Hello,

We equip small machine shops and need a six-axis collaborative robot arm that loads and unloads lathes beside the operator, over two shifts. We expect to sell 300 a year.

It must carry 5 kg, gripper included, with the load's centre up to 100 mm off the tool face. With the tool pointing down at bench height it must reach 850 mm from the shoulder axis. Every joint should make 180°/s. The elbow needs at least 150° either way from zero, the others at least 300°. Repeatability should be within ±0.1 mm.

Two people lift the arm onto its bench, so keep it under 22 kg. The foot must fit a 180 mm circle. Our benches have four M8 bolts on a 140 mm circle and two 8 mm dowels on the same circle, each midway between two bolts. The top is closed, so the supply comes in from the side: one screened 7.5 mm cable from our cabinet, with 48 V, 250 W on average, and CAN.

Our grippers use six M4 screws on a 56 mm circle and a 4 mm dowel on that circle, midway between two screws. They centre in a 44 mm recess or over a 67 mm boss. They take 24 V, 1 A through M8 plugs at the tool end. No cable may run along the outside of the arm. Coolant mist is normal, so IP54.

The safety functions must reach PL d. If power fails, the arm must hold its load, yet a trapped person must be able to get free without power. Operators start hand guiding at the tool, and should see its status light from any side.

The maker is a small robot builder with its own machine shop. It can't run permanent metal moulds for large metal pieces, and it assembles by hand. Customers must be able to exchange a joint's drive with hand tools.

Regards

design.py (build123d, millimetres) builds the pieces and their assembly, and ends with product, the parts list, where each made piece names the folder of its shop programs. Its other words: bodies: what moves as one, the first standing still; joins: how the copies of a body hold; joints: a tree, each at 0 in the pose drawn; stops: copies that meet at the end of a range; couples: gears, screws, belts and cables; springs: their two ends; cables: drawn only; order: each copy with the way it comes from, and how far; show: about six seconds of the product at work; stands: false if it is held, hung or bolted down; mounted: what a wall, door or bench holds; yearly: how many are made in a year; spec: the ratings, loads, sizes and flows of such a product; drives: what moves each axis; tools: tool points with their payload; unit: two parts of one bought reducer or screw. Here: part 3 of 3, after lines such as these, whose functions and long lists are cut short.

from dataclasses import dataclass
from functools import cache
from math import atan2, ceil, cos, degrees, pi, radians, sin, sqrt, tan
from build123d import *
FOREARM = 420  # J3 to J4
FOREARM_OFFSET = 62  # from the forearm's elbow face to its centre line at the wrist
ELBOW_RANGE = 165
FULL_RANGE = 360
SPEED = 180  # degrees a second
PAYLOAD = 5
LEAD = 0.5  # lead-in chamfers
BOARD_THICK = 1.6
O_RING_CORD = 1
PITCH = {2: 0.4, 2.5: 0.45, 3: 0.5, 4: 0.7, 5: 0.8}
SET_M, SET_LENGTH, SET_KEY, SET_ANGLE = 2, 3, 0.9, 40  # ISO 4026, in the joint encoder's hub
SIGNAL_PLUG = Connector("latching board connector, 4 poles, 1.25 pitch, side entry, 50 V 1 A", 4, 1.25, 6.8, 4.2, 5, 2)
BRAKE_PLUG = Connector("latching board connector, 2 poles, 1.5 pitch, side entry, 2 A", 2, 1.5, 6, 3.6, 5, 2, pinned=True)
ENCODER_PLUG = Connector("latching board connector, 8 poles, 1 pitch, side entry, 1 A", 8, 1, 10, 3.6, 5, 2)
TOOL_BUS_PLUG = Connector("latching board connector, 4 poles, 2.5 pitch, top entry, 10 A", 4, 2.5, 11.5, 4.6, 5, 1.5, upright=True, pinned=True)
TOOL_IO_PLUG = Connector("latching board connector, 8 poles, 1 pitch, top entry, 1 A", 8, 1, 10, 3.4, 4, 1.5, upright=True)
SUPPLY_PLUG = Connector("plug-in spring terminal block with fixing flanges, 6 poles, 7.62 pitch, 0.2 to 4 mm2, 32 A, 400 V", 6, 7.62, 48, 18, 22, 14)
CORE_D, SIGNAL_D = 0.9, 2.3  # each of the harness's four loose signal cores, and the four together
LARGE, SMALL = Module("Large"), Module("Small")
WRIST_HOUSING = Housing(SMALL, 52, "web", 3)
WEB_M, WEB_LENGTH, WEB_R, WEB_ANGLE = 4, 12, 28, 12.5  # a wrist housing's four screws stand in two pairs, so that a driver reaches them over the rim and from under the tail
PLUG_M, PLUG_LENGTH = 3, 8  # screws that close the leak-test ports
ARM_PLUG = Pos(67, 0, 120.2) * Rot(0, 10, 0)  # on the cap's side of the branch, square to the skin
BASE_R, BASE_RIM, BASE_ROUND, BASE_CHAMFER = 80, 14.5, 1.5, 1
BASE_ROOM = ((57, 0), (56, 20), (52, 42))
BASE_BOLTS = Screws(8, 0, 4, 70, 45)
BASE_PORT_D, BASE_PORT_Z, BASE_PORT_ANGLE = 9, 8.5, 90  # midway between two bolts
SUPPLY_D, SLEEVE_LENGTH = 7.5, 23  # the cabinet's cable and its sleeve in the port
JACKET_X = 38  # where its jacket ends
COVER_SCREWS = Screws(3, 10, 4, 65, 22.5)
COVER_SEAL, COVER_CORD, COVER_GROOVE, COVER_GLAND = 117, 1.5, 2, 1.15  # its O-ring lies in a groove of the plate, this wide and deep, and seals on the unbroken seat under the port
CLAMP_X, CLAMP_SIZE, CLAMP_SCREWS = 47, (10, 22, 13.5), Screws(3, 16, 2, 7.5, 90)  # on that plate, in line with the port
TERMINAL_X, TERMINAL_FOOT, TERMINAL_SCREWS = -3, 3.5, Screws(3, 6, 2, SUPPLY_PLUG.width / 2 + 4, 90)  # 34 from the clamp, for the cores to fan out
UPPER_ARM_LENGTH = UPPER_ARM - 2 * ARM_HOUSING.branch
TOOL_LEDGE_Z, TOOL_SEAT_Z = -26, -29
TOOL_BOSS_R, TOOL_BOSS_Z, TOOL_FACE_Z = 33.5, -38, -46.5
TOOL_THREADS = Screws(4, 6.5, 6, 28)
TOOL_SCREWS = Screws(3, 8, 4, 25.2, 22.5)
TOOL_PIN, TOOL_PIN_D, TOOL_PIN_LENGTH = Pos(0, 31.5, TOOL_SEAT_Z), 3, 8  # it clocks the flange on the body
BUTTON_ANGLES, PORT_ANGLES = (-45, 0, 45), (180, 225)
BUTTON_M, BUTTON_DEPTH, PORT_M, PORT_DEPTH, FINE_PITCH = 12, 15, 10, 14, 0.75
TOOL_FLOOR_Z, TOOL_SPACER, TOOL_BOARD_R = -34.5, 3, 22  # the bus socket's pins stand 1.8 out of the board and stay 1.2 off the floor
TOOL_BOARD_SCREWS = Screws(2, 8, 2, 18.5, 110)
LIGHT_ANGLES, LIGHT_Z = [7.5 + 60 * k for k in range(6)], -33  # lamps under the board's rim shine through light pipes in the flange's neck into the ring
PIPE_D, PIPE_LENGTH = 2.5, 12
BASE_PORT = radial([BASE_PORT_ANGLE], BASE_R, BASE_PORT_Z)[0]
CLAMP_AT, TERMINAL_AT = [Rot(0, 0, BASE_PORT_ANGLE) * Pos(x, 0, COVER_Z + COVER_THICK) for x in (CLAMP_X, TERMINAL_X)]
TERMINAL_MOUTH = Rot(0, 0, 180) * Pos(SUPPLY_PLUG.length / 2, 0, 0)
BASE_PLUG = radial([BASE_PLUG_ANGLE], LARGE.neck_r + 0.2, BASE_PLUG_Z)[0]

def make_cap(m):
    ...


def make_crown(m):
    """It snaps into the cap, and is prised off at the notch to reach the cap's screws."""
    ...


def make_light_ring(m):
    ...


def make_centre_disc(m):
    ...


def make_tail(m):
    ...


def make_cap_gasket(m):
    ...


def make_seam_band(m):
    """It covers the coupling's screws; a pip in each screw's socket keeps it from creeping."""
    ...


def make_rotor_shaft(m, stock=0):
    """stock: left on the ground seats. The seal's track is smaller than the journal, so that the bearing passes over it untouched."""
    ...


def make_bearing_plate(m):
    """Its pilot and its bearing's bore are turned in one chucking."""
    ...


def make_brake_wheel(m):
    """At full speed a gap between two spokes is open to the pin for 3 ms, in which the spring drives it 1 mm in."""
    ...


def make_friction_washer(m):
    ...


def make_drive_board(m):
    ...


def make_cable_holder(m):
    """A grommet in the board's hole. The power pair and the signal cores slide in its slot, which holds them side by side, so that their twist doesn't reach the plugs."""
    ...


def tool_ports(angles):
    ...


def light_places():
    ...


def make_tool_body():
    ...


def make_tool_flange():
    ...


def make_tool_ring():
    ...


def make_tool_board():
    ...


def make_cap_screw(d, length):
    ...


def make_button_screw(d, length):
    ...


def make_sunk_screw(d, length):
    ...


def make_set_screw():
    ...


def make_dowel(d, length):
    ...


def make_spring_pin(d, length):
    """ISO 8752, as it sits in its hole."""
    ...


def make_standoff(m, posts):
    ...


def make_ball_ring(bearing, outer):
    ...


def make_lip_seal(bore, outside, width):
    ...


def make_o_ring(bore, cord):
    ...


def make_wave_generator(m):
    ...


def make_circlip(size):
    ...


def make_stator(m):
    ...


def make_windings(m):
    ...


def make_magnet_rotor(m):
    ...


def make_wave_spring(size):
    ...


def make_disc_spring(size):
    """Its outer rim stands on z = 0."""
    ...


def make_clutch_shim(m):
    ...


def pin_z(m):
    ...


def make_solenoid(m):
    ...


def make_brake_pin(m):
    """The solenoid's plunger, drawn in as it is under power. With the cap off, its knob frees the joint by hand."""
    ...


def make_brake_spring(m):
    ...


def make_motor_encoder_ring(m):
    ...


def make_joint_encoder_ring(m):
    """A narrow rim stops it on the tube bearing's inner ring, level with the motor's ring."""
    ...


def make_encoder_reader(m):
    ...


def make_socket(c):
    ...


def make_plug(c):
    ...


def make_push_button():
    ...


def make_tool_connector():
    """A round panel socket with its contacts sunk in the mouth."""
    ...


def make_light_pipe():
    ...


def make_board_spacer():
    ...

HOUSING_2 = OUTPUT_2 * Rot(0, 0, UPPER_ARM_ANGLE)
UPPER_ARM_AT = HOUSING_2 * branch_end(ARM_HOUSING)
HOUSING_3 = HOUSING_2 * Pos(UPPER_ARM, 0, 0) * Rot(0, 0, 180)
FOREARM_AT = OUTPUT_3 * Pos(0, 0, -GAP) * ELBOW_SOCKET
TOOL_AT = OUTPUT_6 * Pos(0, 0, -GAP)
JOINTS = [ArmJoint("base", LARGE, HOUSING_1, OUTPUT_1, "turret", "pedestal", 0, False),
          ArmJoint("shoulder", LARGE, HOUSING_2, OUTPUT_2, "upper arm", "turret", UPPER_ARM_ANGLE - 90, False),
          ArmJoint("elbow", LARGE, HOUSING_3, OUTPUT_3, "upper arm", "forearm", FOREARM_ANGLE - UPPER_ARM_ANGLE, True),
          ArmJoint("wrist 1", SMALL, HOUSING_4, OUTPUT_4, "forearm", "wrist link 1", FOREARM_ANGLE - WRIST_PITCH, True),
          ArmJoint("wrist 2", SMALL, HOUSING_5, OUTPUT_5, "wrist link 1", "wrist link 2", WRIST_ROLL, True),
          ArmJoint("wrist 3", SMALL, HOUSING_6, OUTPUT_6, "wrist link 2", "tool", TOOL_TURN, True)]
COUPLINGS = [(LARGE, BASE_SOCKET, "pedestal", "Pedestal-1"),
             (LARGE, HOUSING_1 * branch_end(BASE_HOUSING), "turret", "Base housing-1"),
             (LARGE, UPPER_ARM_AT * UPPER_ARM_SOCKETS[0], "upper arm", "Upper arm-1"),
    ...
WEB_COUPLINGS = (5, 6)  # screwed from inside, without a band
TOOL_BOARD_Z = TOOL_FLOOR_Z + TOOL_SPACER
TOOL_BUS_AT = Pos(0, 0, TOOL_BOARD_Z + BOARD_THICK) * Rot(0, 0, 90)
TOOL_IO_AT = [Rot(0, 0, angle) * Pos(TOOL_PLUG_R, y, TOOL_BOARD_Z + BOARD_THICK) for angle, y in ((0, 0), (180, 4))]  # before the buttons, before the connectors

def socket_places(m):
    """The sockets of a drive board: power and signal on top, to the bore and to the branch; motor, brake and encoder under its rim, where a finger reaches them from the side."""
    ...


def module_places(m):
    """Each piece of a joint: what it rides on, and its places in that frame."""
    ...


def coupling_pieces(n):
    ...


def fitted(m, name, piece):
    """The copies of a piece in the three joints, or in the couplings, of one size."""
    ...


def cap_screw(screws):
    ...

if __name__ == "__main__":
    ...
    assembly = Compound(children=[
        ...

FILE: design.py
        *fitted(SMALL, "spline screw", cap_screw(SMALL.spline_screws)),  # Small spline screw
        *fitted(SMALL, "wave generator", make_wave_generator(SMALL)),  # Small wave generator
        *fitted(SMALL, "circlip", make_circlip(SMALL.gear_clip)),  # Small circlip
        *fitted(SMALL, "rotor shaft", make_rotor_shaft(SMALL)),  # Small rotor shaft
        *fitted(SMALL, "shaft seal", make_lip_seal(*SMALL.shaft_seal)),  # Small shaft seal
        *fitted(SMALL, "rotor bearing outer ring", make_ball_ring(SMALL.front_bearing, outer=True)),  # Small rotor bearing outer ring
        *fitted(SMALL, "rotor bearing inner ring", make_ball_ring(SMALL.front_bearing, outer=False)),  # Small rotor bearing inner ring
        *fitted(SMALL, "rear bearing outer ring", make_ball_ring(SMALL.rear_bearing, outer=True)),  # Small rear bearing outer ring
        *fitted(SMALL, "rear bearing inner ring", make_ball_ring(SMALL.rear_bearing, outer=False)),  # Small rear bearing inner ring
        *fitted(SMALL, "tube bearing outer ring", make_ball_ring(SMALL.tube_bearing, outer=True)),  # Small tube bearing outer ring
        *fitted(SMALL, "tube bearing inner ring", make_ball_ring(SMALL.tube_bearing, outer=False)),  # Small tube bearing inner ring
        *fitted(SMALL, "stator", make_stator(SMALL)),  # Small stator
        *fitted(SMALL, "windings", make_windings(SMALL)),  # Small windings
        *fitted(SMALL, "magnet rotor", make_magnet_rotor(SMALL)),  # Small magnet rotor
        *fitted(SMALL, "wave spring", make_wave_spring(SMALL.bearing_spring)),  # Small wave spring
        *fitted(SMALL, "bearing plate", make_bearing_plate(SMALL)),  # Small bearing plate
        *fitted(SMALL, "plate dowel", make_dowel(SMALL.case_dowel_d, SMALL.dowel_length)),  # Small plate dowel
        *fitted(SMALL, "short standoff", make_standoff(SMALL, SMALL.short_posts)),  # Small short standoff
        *fitted(SMALL, "tall standoff", make_standoff(SMALL, SMALL.tall_posts)),  # Small tall standoff
        *fitted(SMALL, "brake wheel", make_brake_wheel(SMALL)),  # Small brake wheel
        *fitted(SMALL, "friction washer", make_friction_washer(SMALL)),  # Small friction washer
        *fitted(SMALL, "clutch spring", make_disc_spring(SMALL.clutch_spring)),  # Small clutch spring
        *fitted(SMALL, "clutch shim", make_clutch_shim(SMALL)),  # Small clutch shim
        *fitted(SMALL, "clutch circlip", make_circlip(SMALL.brake_clip)),  # Small clutch circlip
        *fitted(SMALL, "brake solenoid", make_solenoid(SMALL)),  # Small brake solenoid
        *fitted(SMALL, "brake pin", make_brake_pin(SMALL)),  # Small brake pin
        *fitted(SMALL, "brake spring", make_brake_spring(SMALL)),  # Small brake spring
        *fitted(SMALL, "motor encoder ring", make_motor_encoder_ring(SMALL)),  # Small motor encoder ring
        *fitted(SMALL, "joint encoder ring", make_joint_encoder_ring(SMALL)),  # Small joint encoder ring
        *fitted(SMALL, "encoder set screw", make_set_screw()),  # Small encoder set screw
        *fitted(SMALL, "encoder reader", make_encoder_reader(SMALL)),  # Small encoder reader
        *fitted(SMALL, "foot screw", make_cap_screw(SMALL.foot_m, SMALL.foot_screw)),  # Small foot screw
        *fitted(SMALL, "drive board", make_drive_board(SMALL)),  # Small drive board
        *fitted(SMALL, "cable holder", make_cable_holder(SMALL)),  # Small cable holder
        *fitted(SMALL, "board screw", make_button_screw(SMALL.short_posts.m, SMALL.post_screw)),  # Small board screw
        *fitted(SMALL, "bus socket", make_socket(SMALL.bus_plug)),  # Small bus socket
        *fitted(SMALL, "bus plug", make_plug(SMALL.bus_plug)),  # Small bus plug
        *fitted(SMALL, "signal socket", make_socket(SIGNAL_PLUG)),  # Small signal socket
        *fitted(SMALL, "signal plug", make_plug(SIGNAL_PLUG)),  # Small signal plug
        *fitted(SMALL, "motor socket", make_socket(SMALL.motor_plug)),  # Small motor socket
        *fitted(SMALL, "motor plug", make_plug(SMALL.motor_plug)),  # Small motor plug
        *fitted(SMALL, "brake socket", make_socket(BRAKE_PLUG)),  # Small brake socket
        *fitted(SMALL, "brake plug", make_plug(BRAKE_PLUG)),  # Small brake plug
        *fitted(SMALL, "encoder socket", make_socket(ENCODER_PLUG)),  # Small encoder socket
        *fitted(SMALL, "encoder plug", make_plug(ENCODER_PLUG)),  # Small encoder plug
        *fitted(SMALL, "tail", make_tail(SMALL)),  # Small tail
        *fitted(SMALL, "cap gasket", make_cap_gasket(SMALL)),  # Small cap gasket
        *fitted(SMALL, "cap", make_cap(SMALL)),  # Small cap
        *fitted(SMALL, "cap screw", make_button_screw(SMALL.tall_posts.m, SMALL.lug_screw)),  # Small cap screw
        *fitted(SMALL, "crown", make_crown(SMALL)),  # Small crown
        *fitted(SMALL, "light ring", make_light_ring(SMALL)),  # Small light ring
        *fitted(SMALL, "centre disc", make_centre_disc(SMALL)),  # Small centre disc
        *fitted(SMALL, "dowel", make_spring_pin(SMALL.dowel_d, SMALL.dowel_length)),  # Small dowel
        *fitted(SMALL, "coupling o-ring", make_o_ring(SMALL.coupling_seal, O_RING_CORD)),  # Small coupling o-ring
        *fitted(SMALL, "coupling screw", make_sunk_screw(SMALL.coupling.m, SMALL.coupling.length)),  # Small coupling screw
        *fitted(SMALL, "seam band", make_seam_band(SMALL)),  # Small seam band
        *fitted(SMALL, "web screw", make_cap_screw(WEB_M, WEB_LENGTH)),  # Small web screw
        TOOL_AT * make_tool_body(),  # Tool body-1
        TOOL_AT * make_tool_ring(),  # Tool ring-1
        TOOL_AT * make_tool_flange(),  # Tool flange-1
        *[TOOL_AT * at * Pos(0, 0, -0.2) * make_light_pipe() for at in light_places()],  # Light pipe
        TOOL_AT * TOOL_PIN * Pos(0, 0, -TOOL_PIN_LENGTH / 2) * make_dowel(TOOL_PIN_D, TOOL_PIN_LENGTH),  # Tool dowel-1
        *[TOOL_AT * at * cap_screw(TOOL_SCREWS) for at in TOOL_SCREWS.at(TOOL_LEDGE_Z)],  # Tool flange screw
        *[TOOL_AT * at * make_board_spacer() for at in TOOL_BOARD_SCREWS.at(TOOL_FLOOR_Z)],  # Tool board spacer
        TOOL_AT * Pos(0, 0, TOOL_BOARD_Z) * make_tool_board(),  # Tool board-1
        *[TOOL_AT * at * cap_screw(TOOL_BOARD_SCREWS) for at in TOOL_BOARD_SCREWS.at(TOOL_BOARD_Z + BOARD_THICK)],  # Tool board screw
        TOOL_AT * TOOL_BUS_AT * make_socket(TOOL_BUS_PLUG),  # Tool bus socket-1
        TOOL_AT * TOOL_BUS_AT * make_plug(TOOL_BUS_PLUG),  # Tool bus plug-1
        *[TOOL_AT * at * make_socket(TOOL_IO_PLUG) for at in TOOL_IO_AT],  # Tool signal socket
        *[TOOL_AT * at * make_plug(TOOL_IO_PLUG) for at in TOOL_IO_AT],  # Tool signal plug
        *[TOOL_AT * at * make_push_button() for at in tool_ports(BUTTON_ANGLES)],  # Teach button
        *[TOOL_AT * at * make_tool_connector() for at in tool_ports(PORT_ANGLES)],  # Tool connector
    ])


# ================================================================ product
def copies(j, name):
    """The names of a piece's copies in one joint."""
    count, index = len(module_places(j.m)[name][1]), [k for k in JOINTS if k.m is j.m].index(j)
    return [f"{j.m.name} {name}-{index * count + k + 1}" for k in range(count)]


def coupling_copies(n, name):
    m = COUPLINGS[n][0]
    before = sum(len(coupling_pieces(k).get(name, [])) for k in range(n) if COUPLINGS[k][0] is m)
    return [f"{m.name} {name}-{before + k + 1}" for k in range(len(coupling_pieces(n).get(name, [])))]


def numbered(name, count):
    return [f"{name}-{k + 1}" for k in range(count)]


def xyz(vector):
    return [round(v, 4) for v in vector]


def point(frame, *at):
    return xyz((frame * Pos(*at)).position)


def direction(frame, *way):
    return xyz((frame * Pos(*way)).position - frame.position)


def made(name, material, finish, **more):
    return {name: {"folder": name.lower().replace(" ", "_"), "material": material, "finish": finish, **more}}


def bought(name, what, material=None, finish=None, grams=None, **more):
    known = {"material": material, "finish": finish, "grams": grams}
    return {name: {"bought": what, **{key: value for key, value in known.items() if value}, **more}}


def thread(male, d, z0, z1, pitch=None):
    return {"male": male, "d": d, "pitch": pitch or PITCH[d], "from": [0, 0, z0], "to": [0, 0, z1]}


def connector(name, c):
    grams = round(c.width * c.height * c.length / 1000, 1)
    return bought(f"{name} socket", c.name, "PA66 with tinned contacts", "ivory plastic", grams) | bought(f"{name} plug", c.name, "PA66 with crimped contacts", "ivory plastic", grams)

def module_pieces(m):
    n, pick = m.name + " ", lambda large, small: large if m is LARGE else small
    iso = lambda standard, s: f"{standard} M{s.m:g}x{s.length:g}"
    gear = "strain wave reducer, high-torque cup component set {}, {} to 1, {} N m at 2000 rpm, {} on average, {} for a moment, large-bore wave generator".format(m.gear_size, m.ratio, *m.gear_torques)
    motor = f"frameless torque motor {2 * m.stator_r:g} x {m.stack}, bore {m.rotor_bore}, {m.motor_torque} N m, {SPEED * m.ratio // 6} rpm, 48 V, {m.motor_watts} W, with thermistor"
    roller = f"crossed roller bearing {m.roller_bore} x {m.roller_od} x {m.roller_width}, split outer ring, {pick(24.3, 8.36)} kN"
    solenoid = f"pull solenoid 12 V {pick(1, 0.5)} W to hold, {pick(6, 4)} W to pull in, stroke {m.pin_stroke}, through plunger with hardened {m.pin_d} mm locking pin and knob, return spring {pick(1, 0.3)} N"
    encoder = f"dual magnetic encoder {2 * m.encoder_r:g}, absolute rings of 17 bit (motor) and 19 bit (joint), reader with a sensor, supply and SSI port for each, self-powered turn counter, hubs bored to order, 3.3 V"
    set_thread = {"male": False, "d": SET_M, "pitch": PITCH[SET_M], "from": [m.encoder_hub_r, 0, m.set_z], "to": [m.encoder_hub_r - SET_LENGTH, 0, m.set_z]}
    sealed = lambda name, b, grams: [bought(f"{n}{name} {ring} ring", f"thin section ball bearing {b.name}-2RS, {b.bore} x {b.outside} x {b.width}, contact seals", "bearing steel", "ground steel", round(share * grams, 1))
                                     for ring, share in (("outer", 0.6), ("inner", 0.4))]
    spring = lambda name, kind, s, grams: bought(n + name, f"{kind} {s.bore} x {s.outside} x {s.thick}, free height {s.free}, {s.force} N at {s.height}", "spring steel", "bright steel", grams, flexible=True)
    clip = lambda name, c, grams: bought(n + name, f"shaft circlip DIN 471 {c.shaft} x {c.thick}", "spring steel", "blackened spring steel", grams, flexible=True)
    seal = lambda sizes: "rotary shaft seal {} x {} x {}, nbr".format(*sizes)
    post = lambda name, p: bought(n + name, f"male-female hexagon standoff M{p.m:g} x {p.length} + {m.post_stud}, {m.post_flats} across flats, steel", "free-cutting steel", "nickel", round(0.19 * p.length * p.m / 3, 1),
                                  threads=[thread(True, p.m, -0.75, -m.post_stud), thread(False, p.m, p.length, p.length - m.post_screw)])
    return {key: value for entry in (
        made(n + "joint case", "aluminium 6061-T6", "aluminium"),
        made(n + "bearing ring", *pick(("alloy steel 42CrMo4", "zinc steel"), ("aluminium 6061-T6", "aluminium"))),  # the steel tube is bought quenched and tempered
        *[made(n + name, "aluminium 6061-T6", "aluminium") for name in ("bearing plate", "output tube")],
        made(n + "output flange", "aluminium 7075-T6", "grey anodised aluminium"), made(n + "output hub", "aluminium 7075-T6", "aluminium"), made(n + "rotor shaft", "steel C45", "blackened steel"),
        made(n + "cup washer", "steel C45", "blackened steel"), made(n + "brake wheel", "wear steel 450 HB", "blackened steel"), made(n + "friction washer", "phosphor bronze", "bronze"),
        *[made(n + name, "PC-ABS", "#161616 plastic") for name in ("cap", "tail", "centre disc")],
        made(n + "crown", "PC-ABS", "#262626 plastic"), made(n + "light ring", "PC", "#45cdf5 plastic"), made(n + "cable holder", "silicone", "black rubber"),
        made(n + "cap gasket", "foam", "black rubber"), made(n + "seam band", "rubber EPDM", "#dedede plastic"), made(n + "harness grommet", "silicone", "black rubber"),
        made(n + "drive board", "FR4", "green"),
        bought(n + "circular spline", gear, "cast iron", "grey steel", pick(210, 45)), bought(n + "flexspline", gear, "alloy steel", "bright steel", pick(84, 18)),
        bought(n + "wave generator", gear, "bearing steel", "bright steel", pick(126, 27)),
        bought(n + "stator", motor, "laminated silicon steel", "steel", pick(190, 42)), bought(n + "windings", motor, "copper, potted", "copper", pick(130, 28)),
        bought(n + "magnet rotor", motor, "steel ring with neodymium magnets", "nickel", pick(125, 28)),
        bought(n + "crossed roller outer ring", roller, "bearing steel", "ground steel", pick(173, 71)), bought(n + "crossed roller inner ring", roller, "bearing steel", "ground steel", pick(127, 49)),
        bought(n + "rotor bearing outer ring", f"BEARING {m.front_bearing.name}"), bought(n + "rotor bearing inner ring", f"BEARING {m.front_bearing.name}"),
        *sealed("rear bearing", m.rear_bearing, pick(25, 6)), *sealed("tube bearing", m.tube_bearing, pick(4, 2)),
        spring("wave spring", "wave spring washer", m.bearing_spring, pick(1.9, 0.4)), spring("clutch spring", "preset disc spring", m.clutch_spring, pick(1.8, 0.5)),
        bought(n + "clutch shim", f"shim ring {m.brake_clip.shaft} x {m.shim_od} x {m.shim_thick}, steel, DIN 988", "steel strip, cold rolled", "steel", pick(1.5, 0.4)),
        bought(n + "friction shim", f"diamond-coated friction shim for a size {m.gear_size} strain wave cup, friction 0.5", "spring steel, nickel plated", "grey steel", pick(1.3, 0.4)),
        clip("circlip", m.gear_clip, pick(1.5, 0.7)), clip("clutch circlip", m.brake_clip, pick(2.9, 1.1)),
        bought(n + "output seal", seal(m.output_seal), "rubber", "black rubber", pick(7, 2)), bought(n + "shaft seal", seal(m.shaft_seal), "rubber", "black rubber", pick(2, 1)),
        bought(n + "o-ring", f"ORING {m.roller_od}x{O_RING_CORD}"), bought(n + "coupling o-ring", f"ORING {m.coupling_seal}x{O_RING_CORD}"),
        bought(n + "brake solenoid", solenoid, "steel frame with copper coil", "zinc steel", pick(14, 5)), bought(n + "brake pin", solenoid, "hardened steel", "bright steel", pick(4, 1)),
        bought(n + "brake spring", solenoid, "spring steel", "bright steel", pick(0.1, 0.04)),
        bought(n + "encoder reader", encoder, "glass-epoxy board on a plastic foot", "green", pick(6, 2)), bought(n + "motor encoder ring", encoder, "stainless steel with a magnetic track", "dark grey", pick(33, 10)),
        bought(n + "joint encoder ring", encoder, "stainless steel with a magnetic track", "dark grey", pick(14, 6), threads=[set_thread]), bought(n + "encoder set screw", f"ISO4026 M{SET_M}x{SET_LENGTH}"),
        bought(n + "tube liner", f"PTFE sleeving {m.tube_bore} x {m.liner_bore}, cut to length", "PTFE", "white plastic", pick(5.9, 1.1)),
        bought(n + "hub dowel", f"hardened dowel pin {m.hub_dowel_d} m6 x {m.hub_dowel_length}, steel, ISO 8734", "hardened steel, 60 HRC", "ground steel", pick(2.4, 0.4)),
        post("short standoff", m.short_posts), post("tall standoff", m.tall_posts),
        connector(n + "bus", m.bus_plug), connector(n + "signal", SIGNAL_PLUG), connector(n + "motor", m.motor_plug), connector(n + "brake", BRAKE_PLUG), connector(n + "encoder", ENCODER_PLUG),
        *[bought(n + name, iso("ISO4762", s))
          for name, s in (("bearing ring screw", m.ring_screws), ("keep screw", m.keep_screws), ("flange screw", m.flange_screws), ("cup screw", m.cup_screws), ("spline screw", m.spline_screws))],
        bought(n + "board screw", f"ISO7380 M{m.short_posts.m:g}x{m.post_screw}"), bought(n + "cap screw", f"ISO7380 M{m.tall_posts.m:g}x{m.lug_screw}"),
        bought(n + "foot screw", f"ISO4762 M{m.foot_m}x{m.foot_screw}"), bought(n + "coupling screw", iso("ISO10642", m.coupling)),
        *[bought(n + name, f"ISO2338 {m.case_dowel_d}x{m.dowel_length}") for name in ("case dowel", "plate dowel")],
        bought(n + "dowel", f"ISO2338 {m.dowel_d}x{m.dowel_length}") if m is LARGE
        else bought(n + "dowel", f"slotted spring pin ISO 8752 {m.dowel_d} x {m.dowel_length}, heavy duty", "spring steel", "oiled spring steel", 0.09, flexible=True),
    ) for key, value in entry.items()}


HOUSING_COPIES = ["Base housing-1", "Arm housing-1", "Arm housing-2", "Forearm-1", "Wrist housing-1", "Wrist housing-2"]
FLANGE_COPIES = [*numbered("Large output flange", 3), *numbered("Wrist output flange", 2), "Small output flange-1"]
PIPE_COPIES = numbered("Light pipe", len(LIGHT_ANGLES))
TOOL_PLUGS = ["Tool bus socket-1", "Tool bus plug-1", *numbered("Tool signal socket", 2), *numbered("Tool signal plug", 2)]
COVER_SCREW_COPIES = numbered("Base cover screw", COVER_SCREWS.count)
BASE_SCREW_COPIES = numbered("Cable clamp screw", CLAMP_SCREWS.count) + numbered("Base connector screw", TERMINAL_SCREWS.count)
TOOL_SCREW_COPIES = numbered("Tool flange screw", TOOL_SCREWS.count)
BUTTON_COPIES, PORT_COPIES = numbered("Teach button", len(BUTTON_ANGLES)), numbered("Tool connector", len(PORT_ANGLES))


def bodies():
    found = {"pedestal": ["Pedestal-1", "Test port screw-1", "Base grommet-1", "Base o-ring-1", "Base cover-1", "Cable clamp-1", "Base connector-1", "Base connector plug-1", *COVER_SCREW_COPIES, *BASE_SCREW_COPIES],
             "turret": [], "upper arm": ["Upper arm-1", "Test port screw-2", "Test port screw-3"], "forearm": [], "wrist link 1": [], "wrist link 2": [],
             "tool": ["Tool body-1", "Tool ring-1", "Tool flange-1", "Tool dowel-1", "Tool board-1", *TOOL_PLUGS, *TOOL_SCREW_COPIES, *numbered("Tool board spacer", 2), *numbered("Tool board screw", 2), *BUTTON_COPIES, *PORT_COPIES, *PIPE_COPIES]}
    for j, housing, flange in zip(JOINTS, HOUSING_COPIES, FLANGE_COPIES):
        found[j.housing_body].append(housing)
        found[j.output_body].append(flange)
        for name, (side, _) in module_places(j.m).items():
            found.setdefault({"housing": j.housing_body, "output": j.output_body, "harness": j.output_body}.get(side, f"{j.name} {side}"), []).extend(copies(j, name))
    for n, (_, _, body, _) in enumerate(COUPLINGS):
        found[body] += [copy for name in coupling_pieces(n) for copy in coupling_copies(n, name)]
    return found


def joins():
    # Every screw goes in with thread locker, which also seals the threads that run through a spigot or the foot's plate; port screws, buttons and connectors with thread sealant, and each crown's skirt with non-setting sealant: none of these is listed
    # The caps' screws alone have a nylon patch instead, since liquid thread locker cracks their lugs of PC-ABS
    found = []
    for j, housing, flange in zip(JOINTS, HOUSING_COPIES, FLANGE_COPIES):
        pairs = [("stator", "joint case", "glue"), ("magnet rotor", "rotor shaft", "glue"), ("output tube", "output hub", "press"),
                 *[(name, "rotor shaft", "press") for name in ("wave generator", "rotor bearing inner ring", "rear bearing inner ring", "tube bearing outer ring")],
                 ("output seal", "bearing ring", "press"), ("shaft seal", "joint case", "press"), ("cable holder", "drive board", "press"),
                 ("tube liner", "output tube", "press"), ("hub dowel", "output hub", "press"), ("plate dowel", "joint case", "press"),
                 *[(f"{kind} socket", "drive board", "solder") for kind in socket_places(j.m)],
                 ("crown", "cap", "snap"), ("light ring", "crown", "glue"), ("centre disc", "light ring", "glue")]
        found += [[copy, copies(j, other)[0], how] for name, other, how in pairs for copy in copies(j, name)]
        found += [[copies(j, name)[0], housing, how] for name, how in (("tail", "glue"), ("cap gasket", "glue"), ("case dowel", "press"))]  # the gasket is self-adhesive
        found.append([copies(j, "harness grommet")[0], flange, "press"])
    for n, (_, _, _, piece) in enumerate(COUPLINGS):
        found += [[copy, piece, "press"] for name in ("dowel", "seam band") for copy in coupling_copies(n, name)]  # the band grips by its stretch
    found += [["Base grommet-1", "Pedestal-1", "press"], ["Tool dowel-1", "Tool flange-1", "press"], *[[pipe, "Tool flange-1", "glue"] for pipe in PIPE_COPIES]]
    return found + [[socket, "Tool board-1", "solder"] for socket in TOOL_PLUGS if "socket" in socket]


def hinges():
    """No axis has a hard stop: the controller keeps the ranges."""
    found = []
    for j in JOINTS:
        on, moves = (j.housing_body, j.output_body) if j.outward else (j.output_body, j.housing_body)
        axis, reach = {"at": point(j.housing, 0, 0, j.m.cross_z), "axis": direction(j.housing, 0, 0, 1)}, ELBOW_RANGE if j.name == "elbow" else FULL_RANGE
        found.append({"name": j.name, "type": "hinge", "on": on, "moves": moves, **axis, "range": [round(-reach - j.angle, 1), round(reach - j.angle, 1)]})
    return found + [{"name": f"{j.name} rotor", "type": "hinge", "on": j.housing_body, "moves": f"{j.name} rotor", "at": hinge["at"], "axis": hinge["axis"]} for j, hinge in zip(JOINTS, found)]


def brake_frame(j):
    """On a brake pin's axis, with x away from the wheel."""
    return j.housing * Rot(0, 0, j.m.solenoid_angle) * Pos(0, 0, j.m.plate_z + pin_z(j.m))


def brake_slides():
    """Without power, each spring pushes its pin between the spokes of the brake wheel; the solenoid draws it out."""
    return [{"name": f"{j.name} brake", "type": "slide", "on": j.housing_body, "moves": f"{j.name} brake pin", "at": point(brake_frame(j), j.m.solenoid_x, 0, 0),
             "axis": direction(brake_frame(j), -1, 0, 0), "range": [0, j.m.pin_stroke]} for j in JOINTS]


def brake_clutches():
    """Once the pin has caught the wheel, the rotor slips in it and runs down. Some 340 N at the wrist force a dead arm off a trapped person in the same way."""
    return [{"name": f"{j.name} clutch", "type": "hinge", "on": f"{j.name} rotor", "moves": f"{j.name} brake wheel", "at": point(j.housing, 0, 0, j.m.wheel_z + j.m.wheel_thick / 2),
             "axis": direction(j.housing, 0, 0, 1), "holds_by": copies(j, "friction washer")[1:] + copies(j, "brake wheel")} for j in JOINTS]


# ---------------------------------------------------------------- order of assembly
def put(names, frame=Location(), way=None, travel=60):
    return {"put": names, **({"from": direction(frame, *way), "travel": travel} if way else {})}


def module_order(j, flange):
    """Builds one joint's rotor, output, drive cartridge and board on the bench. Gives those groups, and the steps that bring them into the housing."""
    f, long = j.housing, j.m.top_z + 20
    each = lambda *names: [copy for name in names for copy in copies(j, name)]
    rear, front = (lambda names: put(names, f, (0, 0, 1), long)), (lambda names: put(names, f, (0, 0, -1), long))
    bearing = lambda name: each(f"{name} outer ring", f"{name} inner ring")
    sockets = lambda *kinds: each(*[f"{kind} socket" for kind in kinds])
    outward = {"brake": 25, "encoder": -25}  # these two come in under the board's rim
    plug = lambda kind, copy, at: {"put": [copy], "path": [direction(at, 5, 0, 0), direction(at, 0, outward[kind], 0)]} if kind in outward else put([copy], at, (1, 0, 0), 8)
    plugs = [plug(kind, copy, f * at) for kind, places in socket_places(j.m).items() for copy, at in zip(each(f"{kind} plug"), places)]
    group = lambda name, *steps: {"group": f"{j.name} {name}", "steps": list(steps)}
    built = lambda name: [f"@{j.name} {name}"]
    bench = [
        group("rotor", put(each("rotor shaft")), front(each("magnet rotor")), front(bearing("rotor bearing")), rear(bearing("rear bearing")), rear(bearing("tube bearing"))),
        # Cup and circular spline are meshed and greased in the open, and go over the wave generator together while the rotor is turned.
        group("output", put(each("output hub")), front(each("hub dowel")), front(each("output tube")), rear(each("tube liner")), rear(each("friction shim")), rear(each("flexspline")),
              rear(each("cup washer")), rear(each("cup screw")), rear(each("circular spline"))),
        group("drive", put(each("joint case")), rear(each("plate dowel")), rear(each("shaft seal")), rear(each("stator", "windings")), rear(built("rotor")), rear(each("wave spring")),
              rear(each("bearing plate")), rear(each("short standoff", "tall standoff")), front(each("wave generator")), front(each("circlip")),
              front(built("output")), front(each("spline screw")), front(bearing("crossed roller")), front(each("o-ring")), front(each("bearing ring")), front(each("keep screw")), front(each("output seal")),
              rear(each("friction washer")[:1]), rear(each("brake wheel")), rear(each("friction washer")[1:]), *[rear([disc]) for disc in each("clutch spring")], rear(each("clutch shim")),
              rear(each("motor encoder ring")), rear(each("clutch circlip")), rear(each("joint encoder ring")), put(each("encoder set screw"), j.output * Rot(0, 0, SET_ANGLE), (1, 0, 0), 45)),
        group("board", put(each("drive board")), rear(sockets("bus", "signal")), front(sockets("motor", "brake", "encoder")))]
    return bench, [put(each("tail"), f, (-1, 0, 0), 20), front(each("case dowel")), front(built("drive")), front(each("bearing ring screw")), front([flange]),
                   front(each("flange screw")), rear(each("brake solenoid", "brake pin", "brake spring")), rear(each("encoder reader")), rear(each("foot screw")), rear(built("board")), rear(each("board screw")),
                   *plugs, rear(each("cable holder")), front(each("harness grommet"))]


def cover_order(j):
    """Closes a joint, once its harness is plugged in."""
    rear = lambda name: put(copies(j, name), j.housing, (0, 0, 1), 70)
    return [rear("cap gasket"), rear("cap"), rear("cap screw"),
            {"group": f"{j.name} crown", "steps": [put(copies(j, "light ring")), rear("centre disc"), rear("crown")]}, put([f"@{j.name} crown"], j.housing, (0, 0, 1), 30)]


def coupling_order(n, comes, has_socket):
    """Brings the next piece or group onto coupling n, and screws it."""
    m, at = COUPLINGS[n][:2]
    name, travel = ("web screw", 2 * WRIST_HOUSING.branch) if n in WEB_COUPLINGS else ("coupling screw", m.coupling.length + 5)
    screws = zip(coupling_copies(n, name), coupling_pieces(n)[name])
    return [put([comes], at, (0, 0, -1 if has_socket else 1), 40), *[put([copy], at * place, (0, 0, 1), travel) for copy, place in screws]]


def order():
    # Each harness section comes finished and tested. Its plugs pass the joint's tube on the bench, before the slit grommets go in; its other end is fed up the next branch
    # as that coupling is closed. The steps show both ends plugged on the bench
    dowel = lambda n: put(coupling_copies(n, "dowel") + coupling_copies(n, "coupling o-ring"), COUPLINGS[n][1], (0, 0, 1), 25)  # with the O-ring, which grease holds in its corner
    up = lambda names: put(names, TOOL_AT, (0, 0, 1))
    benches, fillings = zip(*map(module_order, JOINTS, FLANGE_COPIES))
    steps = [group for bench in benches for group in bench]
    steps += [{"group": f"{j.name} joint", "steps": [put([housing]), *filling]} for j, housing, filling in zip(JOINTS[:3], HOUSING_COPIES, fillings)]
    # Each wrist housing is screwed to the joint before it while it is empty, and then takes its own drive.
    wrist = []
    for n, housing, filling in zip(WEB_COUPLINGS, HOUSING_COPIES[4:], fillings[4:]):
        steps.append({"group": f"{housing} with dowel", "steps": [put([housing]), dowel(n)]})
        wrist += coupling_order(n, f"@{housing} with dowel", True) + filling
    steps += [{"group": "tool board", "steps": [put(["Tool board-1"]), up(TOOL_PLUGS)]},
              {"group": "tool end", "steps": [put(["Tool flange-1"]), *[put([pipe], TOOL_AT * at, (0, 0, 1), 20) for pipe, at in zip(PIPE_COPIES, light_places())],
                                              up(numbered("Tool board spacer", 2)), up(["@tool board"]), up(numbered("Tool board screw", 2)), up(["Tool ring-1"]), up(["Tool dowel-1"]),
                                              up(["Tool body-1"]), up(TOOL_SCREW_COPIES), dowel(7),
                                              *[put([copy], TOOL_AT * at, (0, 0, 1), 25) for copy, at in zip(BUTTON_COPIES + PORT_COPIES, tool_ports(BUTTON_ANGLES + PORT_ANGLES))]]},
              {"group": "upper arm", "steps": [put(["Upper arm-1"]), dowel(2), dowel(3)]}, {"group": "forearm", "steps": [put(["Forearm-1"]), dowel(4), *fillings[3], *wrist]},
              {"group": "base cover", "steps": [put(["Base cover-1"]), *[put(names, way=(0, 0, 1)) for names in (["Base o-ring-1"], ["Cable clamp-1", "Base connector-1"], BASE_SCREW_COPIES)],
                                                put(["Base connector plug-1"], TERMINAL_AT, (-1, 0, 0), 90)]},
              {"group": "pedestal", "steps": [put(["Pedestal-1"]), put(["Base grommet-1"], BASE_PORT, (0, 0, 1), 30), *[put(names, way=(0, 0, -1)) for names in (["@base cover"], COVER_SCREW_COPIES)]]},
              put(["@pedestal"]), dowel(0)]
    chain = ((0, "@base joint", False), (1, "@shoulder joint", False), (2, "@upper arm", True), (3, "@elbow joint", False), (4, "@forearm", True), (7, "@tool end", True))
    for n, comes, has_socket in chain:
        steps += [dowel(n)] * (n == 1) + coupling_order(n, comes, has_socket)
    steps += [step for j in JOINTS for step in cover_order(j)]
    # Each band is a closed ring: it is stretched, parked on its link before the coupling is closed, and slid over the screws at the end
    steps += [{"put": coupling_copies(n, "seam band"), "in_place": "opened"} for n, _, _ in chain]
    ports = (BASE_PLUG, HOUSING_2 * ARM_PLUG, HOUSING_3 * ARM_PLUG)
    return steps + [put([copy], at, (0, 0, 1), 10) for copy, at in zip(numbered("Test port screw", 3), ports)]


# ---------------------------------------------------------------- wiring
# By the base connector's poles: colour, place in the cabinet's cable, place in the harness's row, corner among the signal cores, pole on the tool board.
CONDUCTORS = (("red", (-1.4, -1.2), 1, None, None),  # motors' +48 V
              ("black", (1.4, -1.2), 0, None, 1),  # 0 V
              ("green", (-2.1, 1.6), -1, 45, 2),  # CANL
              ("yellow", (-0.7, 1.6), -1, 135, 3),  # CANH
              ("orange", (0.7, 1.6), -1, 225, 4),  # AUX
              ("white", (2.1, 1.6), -1, 315, None))  # ENABLE


def via(body, frame, at, way):
    return [body, point(frame, *at), direction(frame, *way)]


def backward(points):
    return [[body, at, [-v for v in way]] for body, at, way in reversed(points)]


def plug_z(m, k):
    return m.board_z + BOARD_THICK + (SIGNAL_PLUG if k < 0 else m.bus_plug).height / 2


def bore_run(j, k):
    """Wire k from its inner plug on the board down the output tube, to where it leaves the grommet; it twists on the way."""
    m = j.m
    y, side = k * m.wire_pitch, 1 if k < 0 else -1
    top, low = plug_z(m, k) - m.wire_bend, m.well_z + m.grommet_length + 2
    spans = ceil(abs(j.twist) / 60) or 1
    return [via(j.housing_body, j.housing, (side * m.wire_bend, y, plug_z(m, k)), (-side, 0, 0)), via(j.housing_body, j.housing, (0, y, top), (0, 0, -1)),
            *[via(j.output_body, j.housing * Rot(0, 0, j.twist * n / spans), (0, y, top + (low - top) * n / spans), (0, 0, -1)) for n in range(1, spans + 1)],
            via(j.output_body, j.frame("harness"), (0, y, m.well_z - 2), (0, 0, -1))]


def branch_run(j, k, meets=None):
    """Wire k from its outer plug on the board down beside the case and out along the branch; on the way down, the row turns into line with the grommet of the joint that it meets."""
    m, places = j.m, socket_places(j.m)
    x, bend, z = m.harness_x, m.wire_bend, plug_z(m, k)
    pole_y = places["signal"][1].position.Y if k < 0 else places["bus"][1].position.Y + (k - 0.5) * m.bus_plug.pitch
    row = (j.housing.inverse() * meets.frame("harness")).y_axis.direction if meets else Vector(0, 1, 0)
    turn = round(degrees(atan2(-round(row.Z), row.Y)))
    top, drop = Pos(x + 1, 0, z - bend), z - m.cross_z - 2 * bend
    out, y, _ = (Rot(0, 0, turn) * Pos(0, k * m.wire_pitch)).position
    down = [Vector(x, pole_y, z - bend), *[(top * Rot(0, 0, turn * share) * Pos(0, k * m.wire_pitch, -drop * share)).position for share in (1 / 3, 2 / 3) if turn], Vector(x + out, y, m.cross_z + out + bend)]
    crossing = [(here, (after - before).normalized()) for before, here, after in zip(down, down[1:], down[2:])]
    return [via(j.housing_body, j.housing, *p) for p in (((x - bend, pole_y, z), (1, 0, 0)), (down[0], (0, 0, -1)), *crossing, (down[-1], (0, 0, -1)), ((x + out + bend, y, m.cross_z + out), (1, 0, 0)))]


def harness(k):
    """The seven sections of one wire, short of the poles at foot and tool: k is 1 for the motors' +48 V, 0 for 0 V and -1 for the signal cores together."""
    # A full turn takes up 1.8 mm of the outer wires in a large tube and 1.2 in a small one. They are cut 2.5 and 1.6 longer, which lies in their bends over the board and is left out
    base, shoulder, elbow, wrist1, wrist2, wrist3 = JOINTS
    p = k * LARGE.wire_pitch
    foot = [via("pedestal", TERMINAL_AT, (-SUPPLY_PLUG.length, -2 * p, 34), (1, 0, 0.3)), via("pedestal", Location(), (p, 0, BASE_ROOM[-1][1] + 14), (0, 0, 1))]
    knee = [via("forearm", FOREARM_AT, (0, p, 25), (0, 0, 1)), via("forearm", FOREARM_AT, (45, p, FOREARM_OFFSET), (1, 0, 0)), via("forearm", FOREARM_AT, (FOREARM / 2, 0, FOREARM_OFFSET + p), (1, 0, 0))]
    waist = [via("upper arm", UPPER_ARM_AT, (0, p, UPPER_ARM_LENGTH / 2), (0, 0, 1))]
    return [(LARGE, foot + backward(bore_run(base, k))), (LARGE, branch_run(base, k, shoulder) + backward(bore_run(shoulder, k))), (LARGE, branch_run(shoulder, k) + waist + backward(branch_run(elbow, k))),
            (SMALL, bore_run(elbow, k) + knee + backward(branch_run(wrist1, k))), (SMALL, bore_run(wrist1, k) + backward(branch_run(wrist2, k, wrist1))),
            (SMALL, bore_run(wrist2, k) + backward(branch_run(wrist3, k, wrist2))), (SMALL, bore_run(wrist3, k))]


def core(points, corner):
    """The way of one of four cores that lie in a square along those points; the lay of the CAN pair is left out"""
    found, last = [], Vector(points[0][2]).normalized()
    side = Plane((0, 0, 0), z_dir=last).x_dir.rotate(Axis((0, 0, 0), last), corner)
    for body, at, way in points:
        ahead = Vector(way).normalized()
        side, last = side - (last + ahead) * side.dot(ahead) / (1 + last.dot(ahead)), ahead
        found.append([body, xyz(Vector(at) + side * (SIGNAL_D - CORE_D) / 2), way])
    return found


def foot_ends(pole, in_jacket):
    """At one pole of the base connector: the cabinet's core from the end of its jacket into the block, and the harness's first bend out of the plug."""
    c, mouth, bend = SUPPLY_PLUG, TERMINAL_AT * TERMINAL_MOUTH, LARGE.wire_bend
    y, z = ((c.poles - 1) / 2 - pole) * c.pitch, c.height / 2
    return ([via("pedestal", Rot(0, 0, BASE_PORT_ANGLE) * Pos(JACKET_X, 0, BASE_PORT_Z), (0, *in_jacket), (-1, 0, 0)), via("pedestal", mouth, (-c.length, y, z), (1, 0, 0))],
            [via("pedestal", mouth, (c.grip, y, z), (1, 0, 0)), via("pedestal", mouth, (c.grip + bend, y, z + bend), (0, 0, 1))])


def conductor(pole, colour, in_jacket, k, corner, tool_pole):
    """One of the six, from the cabinet's cable through the arm; without a pole on the tool board it ends at the last drive."""
    (fan, rise), t = foot_ends(pole, in_jacket), TOOL_BUS_PLUG
    (_, first), *between, (_, last) = [(m, core(points, corner) if k < 0 else points) for m, points in harness(k)]
    runs = [(LARGE, fan), (LARGE, rise + first), *between]
    if tool_pole:
        runs.append((SMALL, last + [via("tool", TOOL_AT * TOOL_BUS_AT, (0, (tool_pole - (t.poles + 1) / 2) * t.pitch, t.length + t.grip), (0, 0, -1))]))
    return [{"d": CORE_D if k < 0 else m.wire_d, "finish": f"{colour} plastic", "through": points} for m, points in runs]


def joint_leads(j):
    """Motor phases, thermistor, brake coil and encoder, each cut to length and led round the outside, away from the brake wheel, to its plug under the board's rim."""
    m, body, f = j.m, j.housing_body, j.housing
    lead = lambda d, colour, *points: {"d": d, "finish": f"{colour} plastic", "through": list(points)}
    winding_z, bend, back, high = m.stator_z + m.stack + m.winding, 3.5 * m.phase_d, m.motor_plug_r + m.motor_plug.grip, m.board_z - m.motor_plug.height / 2
    low = winding_z + bend
    bow = ((m.lead_r, winding_z, (0, 0, 1)), (m.lead_r + bend, low, (-1, 0, 0)), (back, low, (-1, 0, 0)), (back + (high - low) / 2, (high + low) / 2, (0, 0, 1)), (back, high, (1, 0, 0)))
    leads = [lead(m.phase_d, colour, *[via(body, f, (-r, (k - 1.5) * m.lead_pitch, z), way) for r, z, way in bow]) for k, colour in enumerate(("blue", "brown", "yellow", "white"))]
    pass_r, coil_z = m.short_posts.r + m.post_flats / 2 + 2.5, m.plate_z + pin_z(m)
    coil = m.solenoid_angle, -1, BRAKE_PLUG, m.brake_plug_r, 1
    for angle, way, c, r, d, colour, side in ((*coil, "red", 0.6), (*coil, "black", -0.6), (m.reader_angle, 1, ENCODER_PLUG, m.encoder_plug_r, 2.2, "grey", 0)):
        end_z = m.board_z - c.height / 2
        leads.append(lead(d, colour, via(body, f * Rot(0, 0, angle), (pass_r + side, way * (m.solenoid_width / 2 - 0.25), coil_z), (0, way, 0)),
                          via(body, f * Rot(0, 0, angle + 30 * way), (pass_r + side, 0, (coil_z + end_z) / 2), (0, way, 0.2)),
                          via(body, f * Rot(0, 0, angle + 60 * way), (r + side, -way * c.grip, end_z), (0, way, 0))))
    return leads


def tool_leads():
    """A twin lead from each button and a four-core lead from each tool connector."""
    leads, top = [], TOOL_IO_PLUG.length + TOOL_IO_PLUG.grip
    for angles, depth, plug in zip((BUTTON_ANGLES, PORT_ANGLES), (BUTTON_DEPTH, PORT_DEPTH), TOOL_IO_AT):
        for k, at in enumerate(tool_ports(angles)):
            leads.append({"d": 1.1, "finish": "grey plastic", "through": [via("tool", TOOL_AT * at, (0, 0, -depth), (0, 0, -1)), via("tool", TOOL_AT * plug, (0, (2 * k / (len(angles) - 1) - 1) * 3.2, top), (0, 0, -1))]})
    return leads


def cables():
    wires = [wire for pole, words in enumerate(CONDUCTORS) for wire in conductor(pole, *words)]
    wires.append({"d": SUPPLY_D, "finish": "black rubber", "through": [via("pedestal", BASE_PORT, (0, 0, z), (0, 0, -1)) for z in (-LEAD, JACKET_X - BASE_R)]})
    return wires + [lead for j in JOINTS for lead in joint_leads(j)] + tool_leads()


product = {
    "name": "Six-axis collaborative robot arm, 5 kg, 850 mm",
    "yearly": 300,
    "pieces": {key: value for entry in (
        *[made(name, "aluminium A356", "white paint") for name in ("Pedestal", "Base housing", "Arm housing", "Upper arm", "Forearm", "Wrist housing")],
        module_pieces(LARGE), module_pieces(SMALL),
        made("Wrist output flange", "aluminium 7075-T6", "grey anodised aluminium"), bought("Small web screw", f"ISO4762 M{WEB_M}x{WEB_LENGTH}"),
        bought("Light pipe", f"round light pipe {PIPE_D} x {PIPE_LENGTH}, clear, with polished ends", "PC", "clear", 0.07),
        made("Tool body", "aluminium 6061-T6", "polished aluminium"), made("Tool flange", "aluminium 6061-T6", "polished aluminium"), made("Tool ring", "PC", "#45e0f5 plastic"), made("Tool board", "FR4", "green"),
        bought("Test port screw", f"ISO10642 M{PLUG_M}x{PLUG_LENGTH}", finish="stainless steel"), bought("Tool flange screw", f"ISO4762 M{TOOL_SCREWS.m}x{TOOL_SCREWS.length}"),
        bought("Tool board screw", f"ISO4762 M{TOOL_BOARD_SCREWS.m}x{TOOL_BOARD_SCREWS.length}"), bought("Tool board spacer", f"nylon spacer M{TOOL_BOARD_SCREWS.m} x {TOOL_SPACER}", "PA6", "white plastic", 0.04),
        connector("Tool bus", TOOL_BUS_PLUG), connector("Tool signal", TOOL_IO_PLUG),
        made("Base cover", "mild steel S235", "zinc steel"), bought("Base o-ring", f"ORING {COVER_SEAL}x{COVER_CORD}"), bought("Base cover screw", f"ISO10642 M{COVER_SCREWS.m}x{COVER_SCREWS.length}"),
        bought("Base connector", SUPPLY_PLUG.name, "PA66 with tinned contacts", "green plastic", 24), bought("Base connector plug", SUPPLY_PLUG.name, "PA66 with tinned contacts", "green plastic", 28),
        bought("Cable clamp", f"two-shell strain relief clamp for a {SUPPLY_D} mm cable, with screen contact", "aluminium", "aluminium", 6),
        *[bought(name, f"ISO4762 M{s.m}x{s.length}") for name, s in (("Cable clamp screw", CLAMP_SCREWS), ("Base connector screw", TERMINAL_SCREWS))],
        bought("Base grommet", f"cable sleeve grommet {SUPPLY_D} x {SLEEVE_LENGTH} for a {BASE_PORT_D} mm hole, rubber CR", "rubber CR", "black rubber", 0.7),
        bought("Tool dowel", f"ISO2338 {TOOL_PIN_D}x{TOOL_PIN_LENGTH}"),
        bought("Teach button", "panel push button 12 mm, momentary, raised, short body, IP65", "stainless steel 304", "stainless steel", 6, threads=[thread(True, BUTTON_M, 0, -8, FINE_PITCH)]),
        bought("Tool connector", "low-profile panel socket for an M8 plug, screw-in body M10 x 0.75, 4 contacts, 30 V, 3 A", "brass, nickel plated", "nickel", 6, threads=[thread(True, PORT_M, 0, -PORT_DEPTH, FINE_PITCH)]),
    ) for key, value in entry.items()},
    "bodies": bodies(),
    "joins": joins(),
    "joints": hinges() + brake_slides() + brake_clutches(),
    "stops": [{"joint": f"{j.name} brake", "at": at, "between": copies(j, "brake pin") + copies(j, "brake solenoid")} for j in JOINTS for at in (0, j.m.pin_stroke)],
    "springs": [{"copy": copies(j, "brake spring")[0], "from": [j.housing_body, point(brake_frame(j), j.m.solenoid_x, 0, j.m.pin_d / 2)],
                 "to": [f"{j.name} brake pin", point(brake_frame(j), j.m.spring_x, 0, j.m.pin_d / 2)]} for j in JOINTS],
    "couples": [{"follows": f"{j.name} rotor", "drive": j.name, "ratio": -j.m.ratio if j.outward else j.m.ratio, "between": copies(j, "wave generator") + copies(j, "flexspline"), "unit": True} for j in JOINTS],
    "drives": [{"joint": j.name, "by": copies(j, "stator") + copies(j, "magnet rotor"), "rated": j.m.rated, "peak": j.m.peak, "speed": SPEED, "brake": True} for j in JOINTS],
    "tools": [{"on": "Tool flange-1", "at": point(TOOL_AT, 0, 0, TOOL_FACE_Z), "payload_kg": PAYLOAD}],  # with its centre up to 100 off the face
    # Supply: one screened cable from the controller's cabinet, which has the fuses, the braking resistor and the two-channel safety board. It is clamped in the foot, where
    #   its screen bonds the arm, and ends on the base connector. It brings three rails of 48 V (PELV), with one 0 V:
    #   motors, 5 A on average; the controller keeps their sum under 30 A, and an electronic fuse opens at 10 A after 2 s, which the thinnest wire bears;
    #   AUX, fused at 1 A, for controllers, encoders and the tool; ENABLE, fused at 1 A, the only source of the gate drivers' and the brakes' 12 V.
    # Stop: the pendant's button has the motors brake the arm, then two relays open the motor rail and ENABLE: no bridge can switch and the brake pins drop in,
    #   whatever the firmware or a back-driven motor does. AUX stays on, so the gripper keeps its load.
    # Second channel: each drive has a monitor processor with its own 3.3 V, crystal, CAN port and encoder ring. It holds position, speed and torque (phase currents against
    #   the gear's wind-up) to their limits, checks the controller over a serial line and reports to the safety board by itself; on a fault it shuts the drive's 12 V off.
    # Harness, in seven sections from board to board: motors' +48 V (red) and 0 V (black), 2.5 mm2 up to the elbow's board and 1 mm2 beyond it (9 A at most),
    #   and four cores of 0.25 mm2 without a jacket: the CAN pair (yellow, green), AUX (orange) and ENABLE (white); all of fine strands in ETFE, for twisting.
    # On each drive board: ENABLE and AUX come in through 15 ohms and a suppressor each; step-down converters make 12 V, 0.6 A from ENABLE and twice 3.3 V, 0.15 A from AUX;
    #   a fuse, a suppressor and the link's capacitors lie before the bridges, and a TVS array on the CAN pair at its socket, as on the tool board.
    # Motor: three half bridges (J1 to J3: 11 A rated, 15 A peak; J4 to J6: 3 A, 5 A) by three phase leads to the motor plug, which also takes the thermistor's pair.
    # Brake: a low-side switch with a flywheel diode, pulsed to hold, by a red and a black lead to the brake plug.
    # Encoders, by one eight-core lead to the encoder plug: the motor's ring on the controller's SPI, the joint's on the monitor's. Both are absolute, so the motor takes the load
    #   off the brake pin at the first start without an alignment move.
    # Tool board, on AUX: 24 V, 1 A for the two tool connectors, each with a short-proof output of 0.7 A, and 3.3 V for its controller, which reads the three buttons by a twin lead each
    #   and switches the six lamps of the tool's ring (24 V, 10 mA).
    "cables": cables(),
    "order": order(),
    "show": [{"move": {"base": -35, "shoulder": -60, "elbow": 25, "wrist 1": -35}, "seconds": 1.2},
             {"move": {"shoulder": -78, "elbow": 5, "wrist 1": -73, "wrist 3": -180}, "seconds": 1.2},
             {"move": {"base": 55, "shoulder": -45, "elbow": 10, "wrist 1": -35, "wrist 2": 60, "wrist 3": 0}, "seconds": 1.4},
             {"move": {"shoulder": -65, "elbow": 15, "wrist 1": -50, "wrist 2": 90, "wrist 3": 185}, "seconds": 1.2},
             {"move": {j.name: 0 for j in JOINTS}, "seconds": 1.4}],
    "stands": False,
    "mounted": ["Pedestal-1"],
    "spec": {"grams": 19800,
             "volts": 48, "watts": 250, "ip": 54, "mates": [["Pedestal-1", f"PCD {2 * BASE_BOLTS.r}"], ["Tool flange-1", f"PCD {2 * TOOL_THREADS.r}"]]},
}
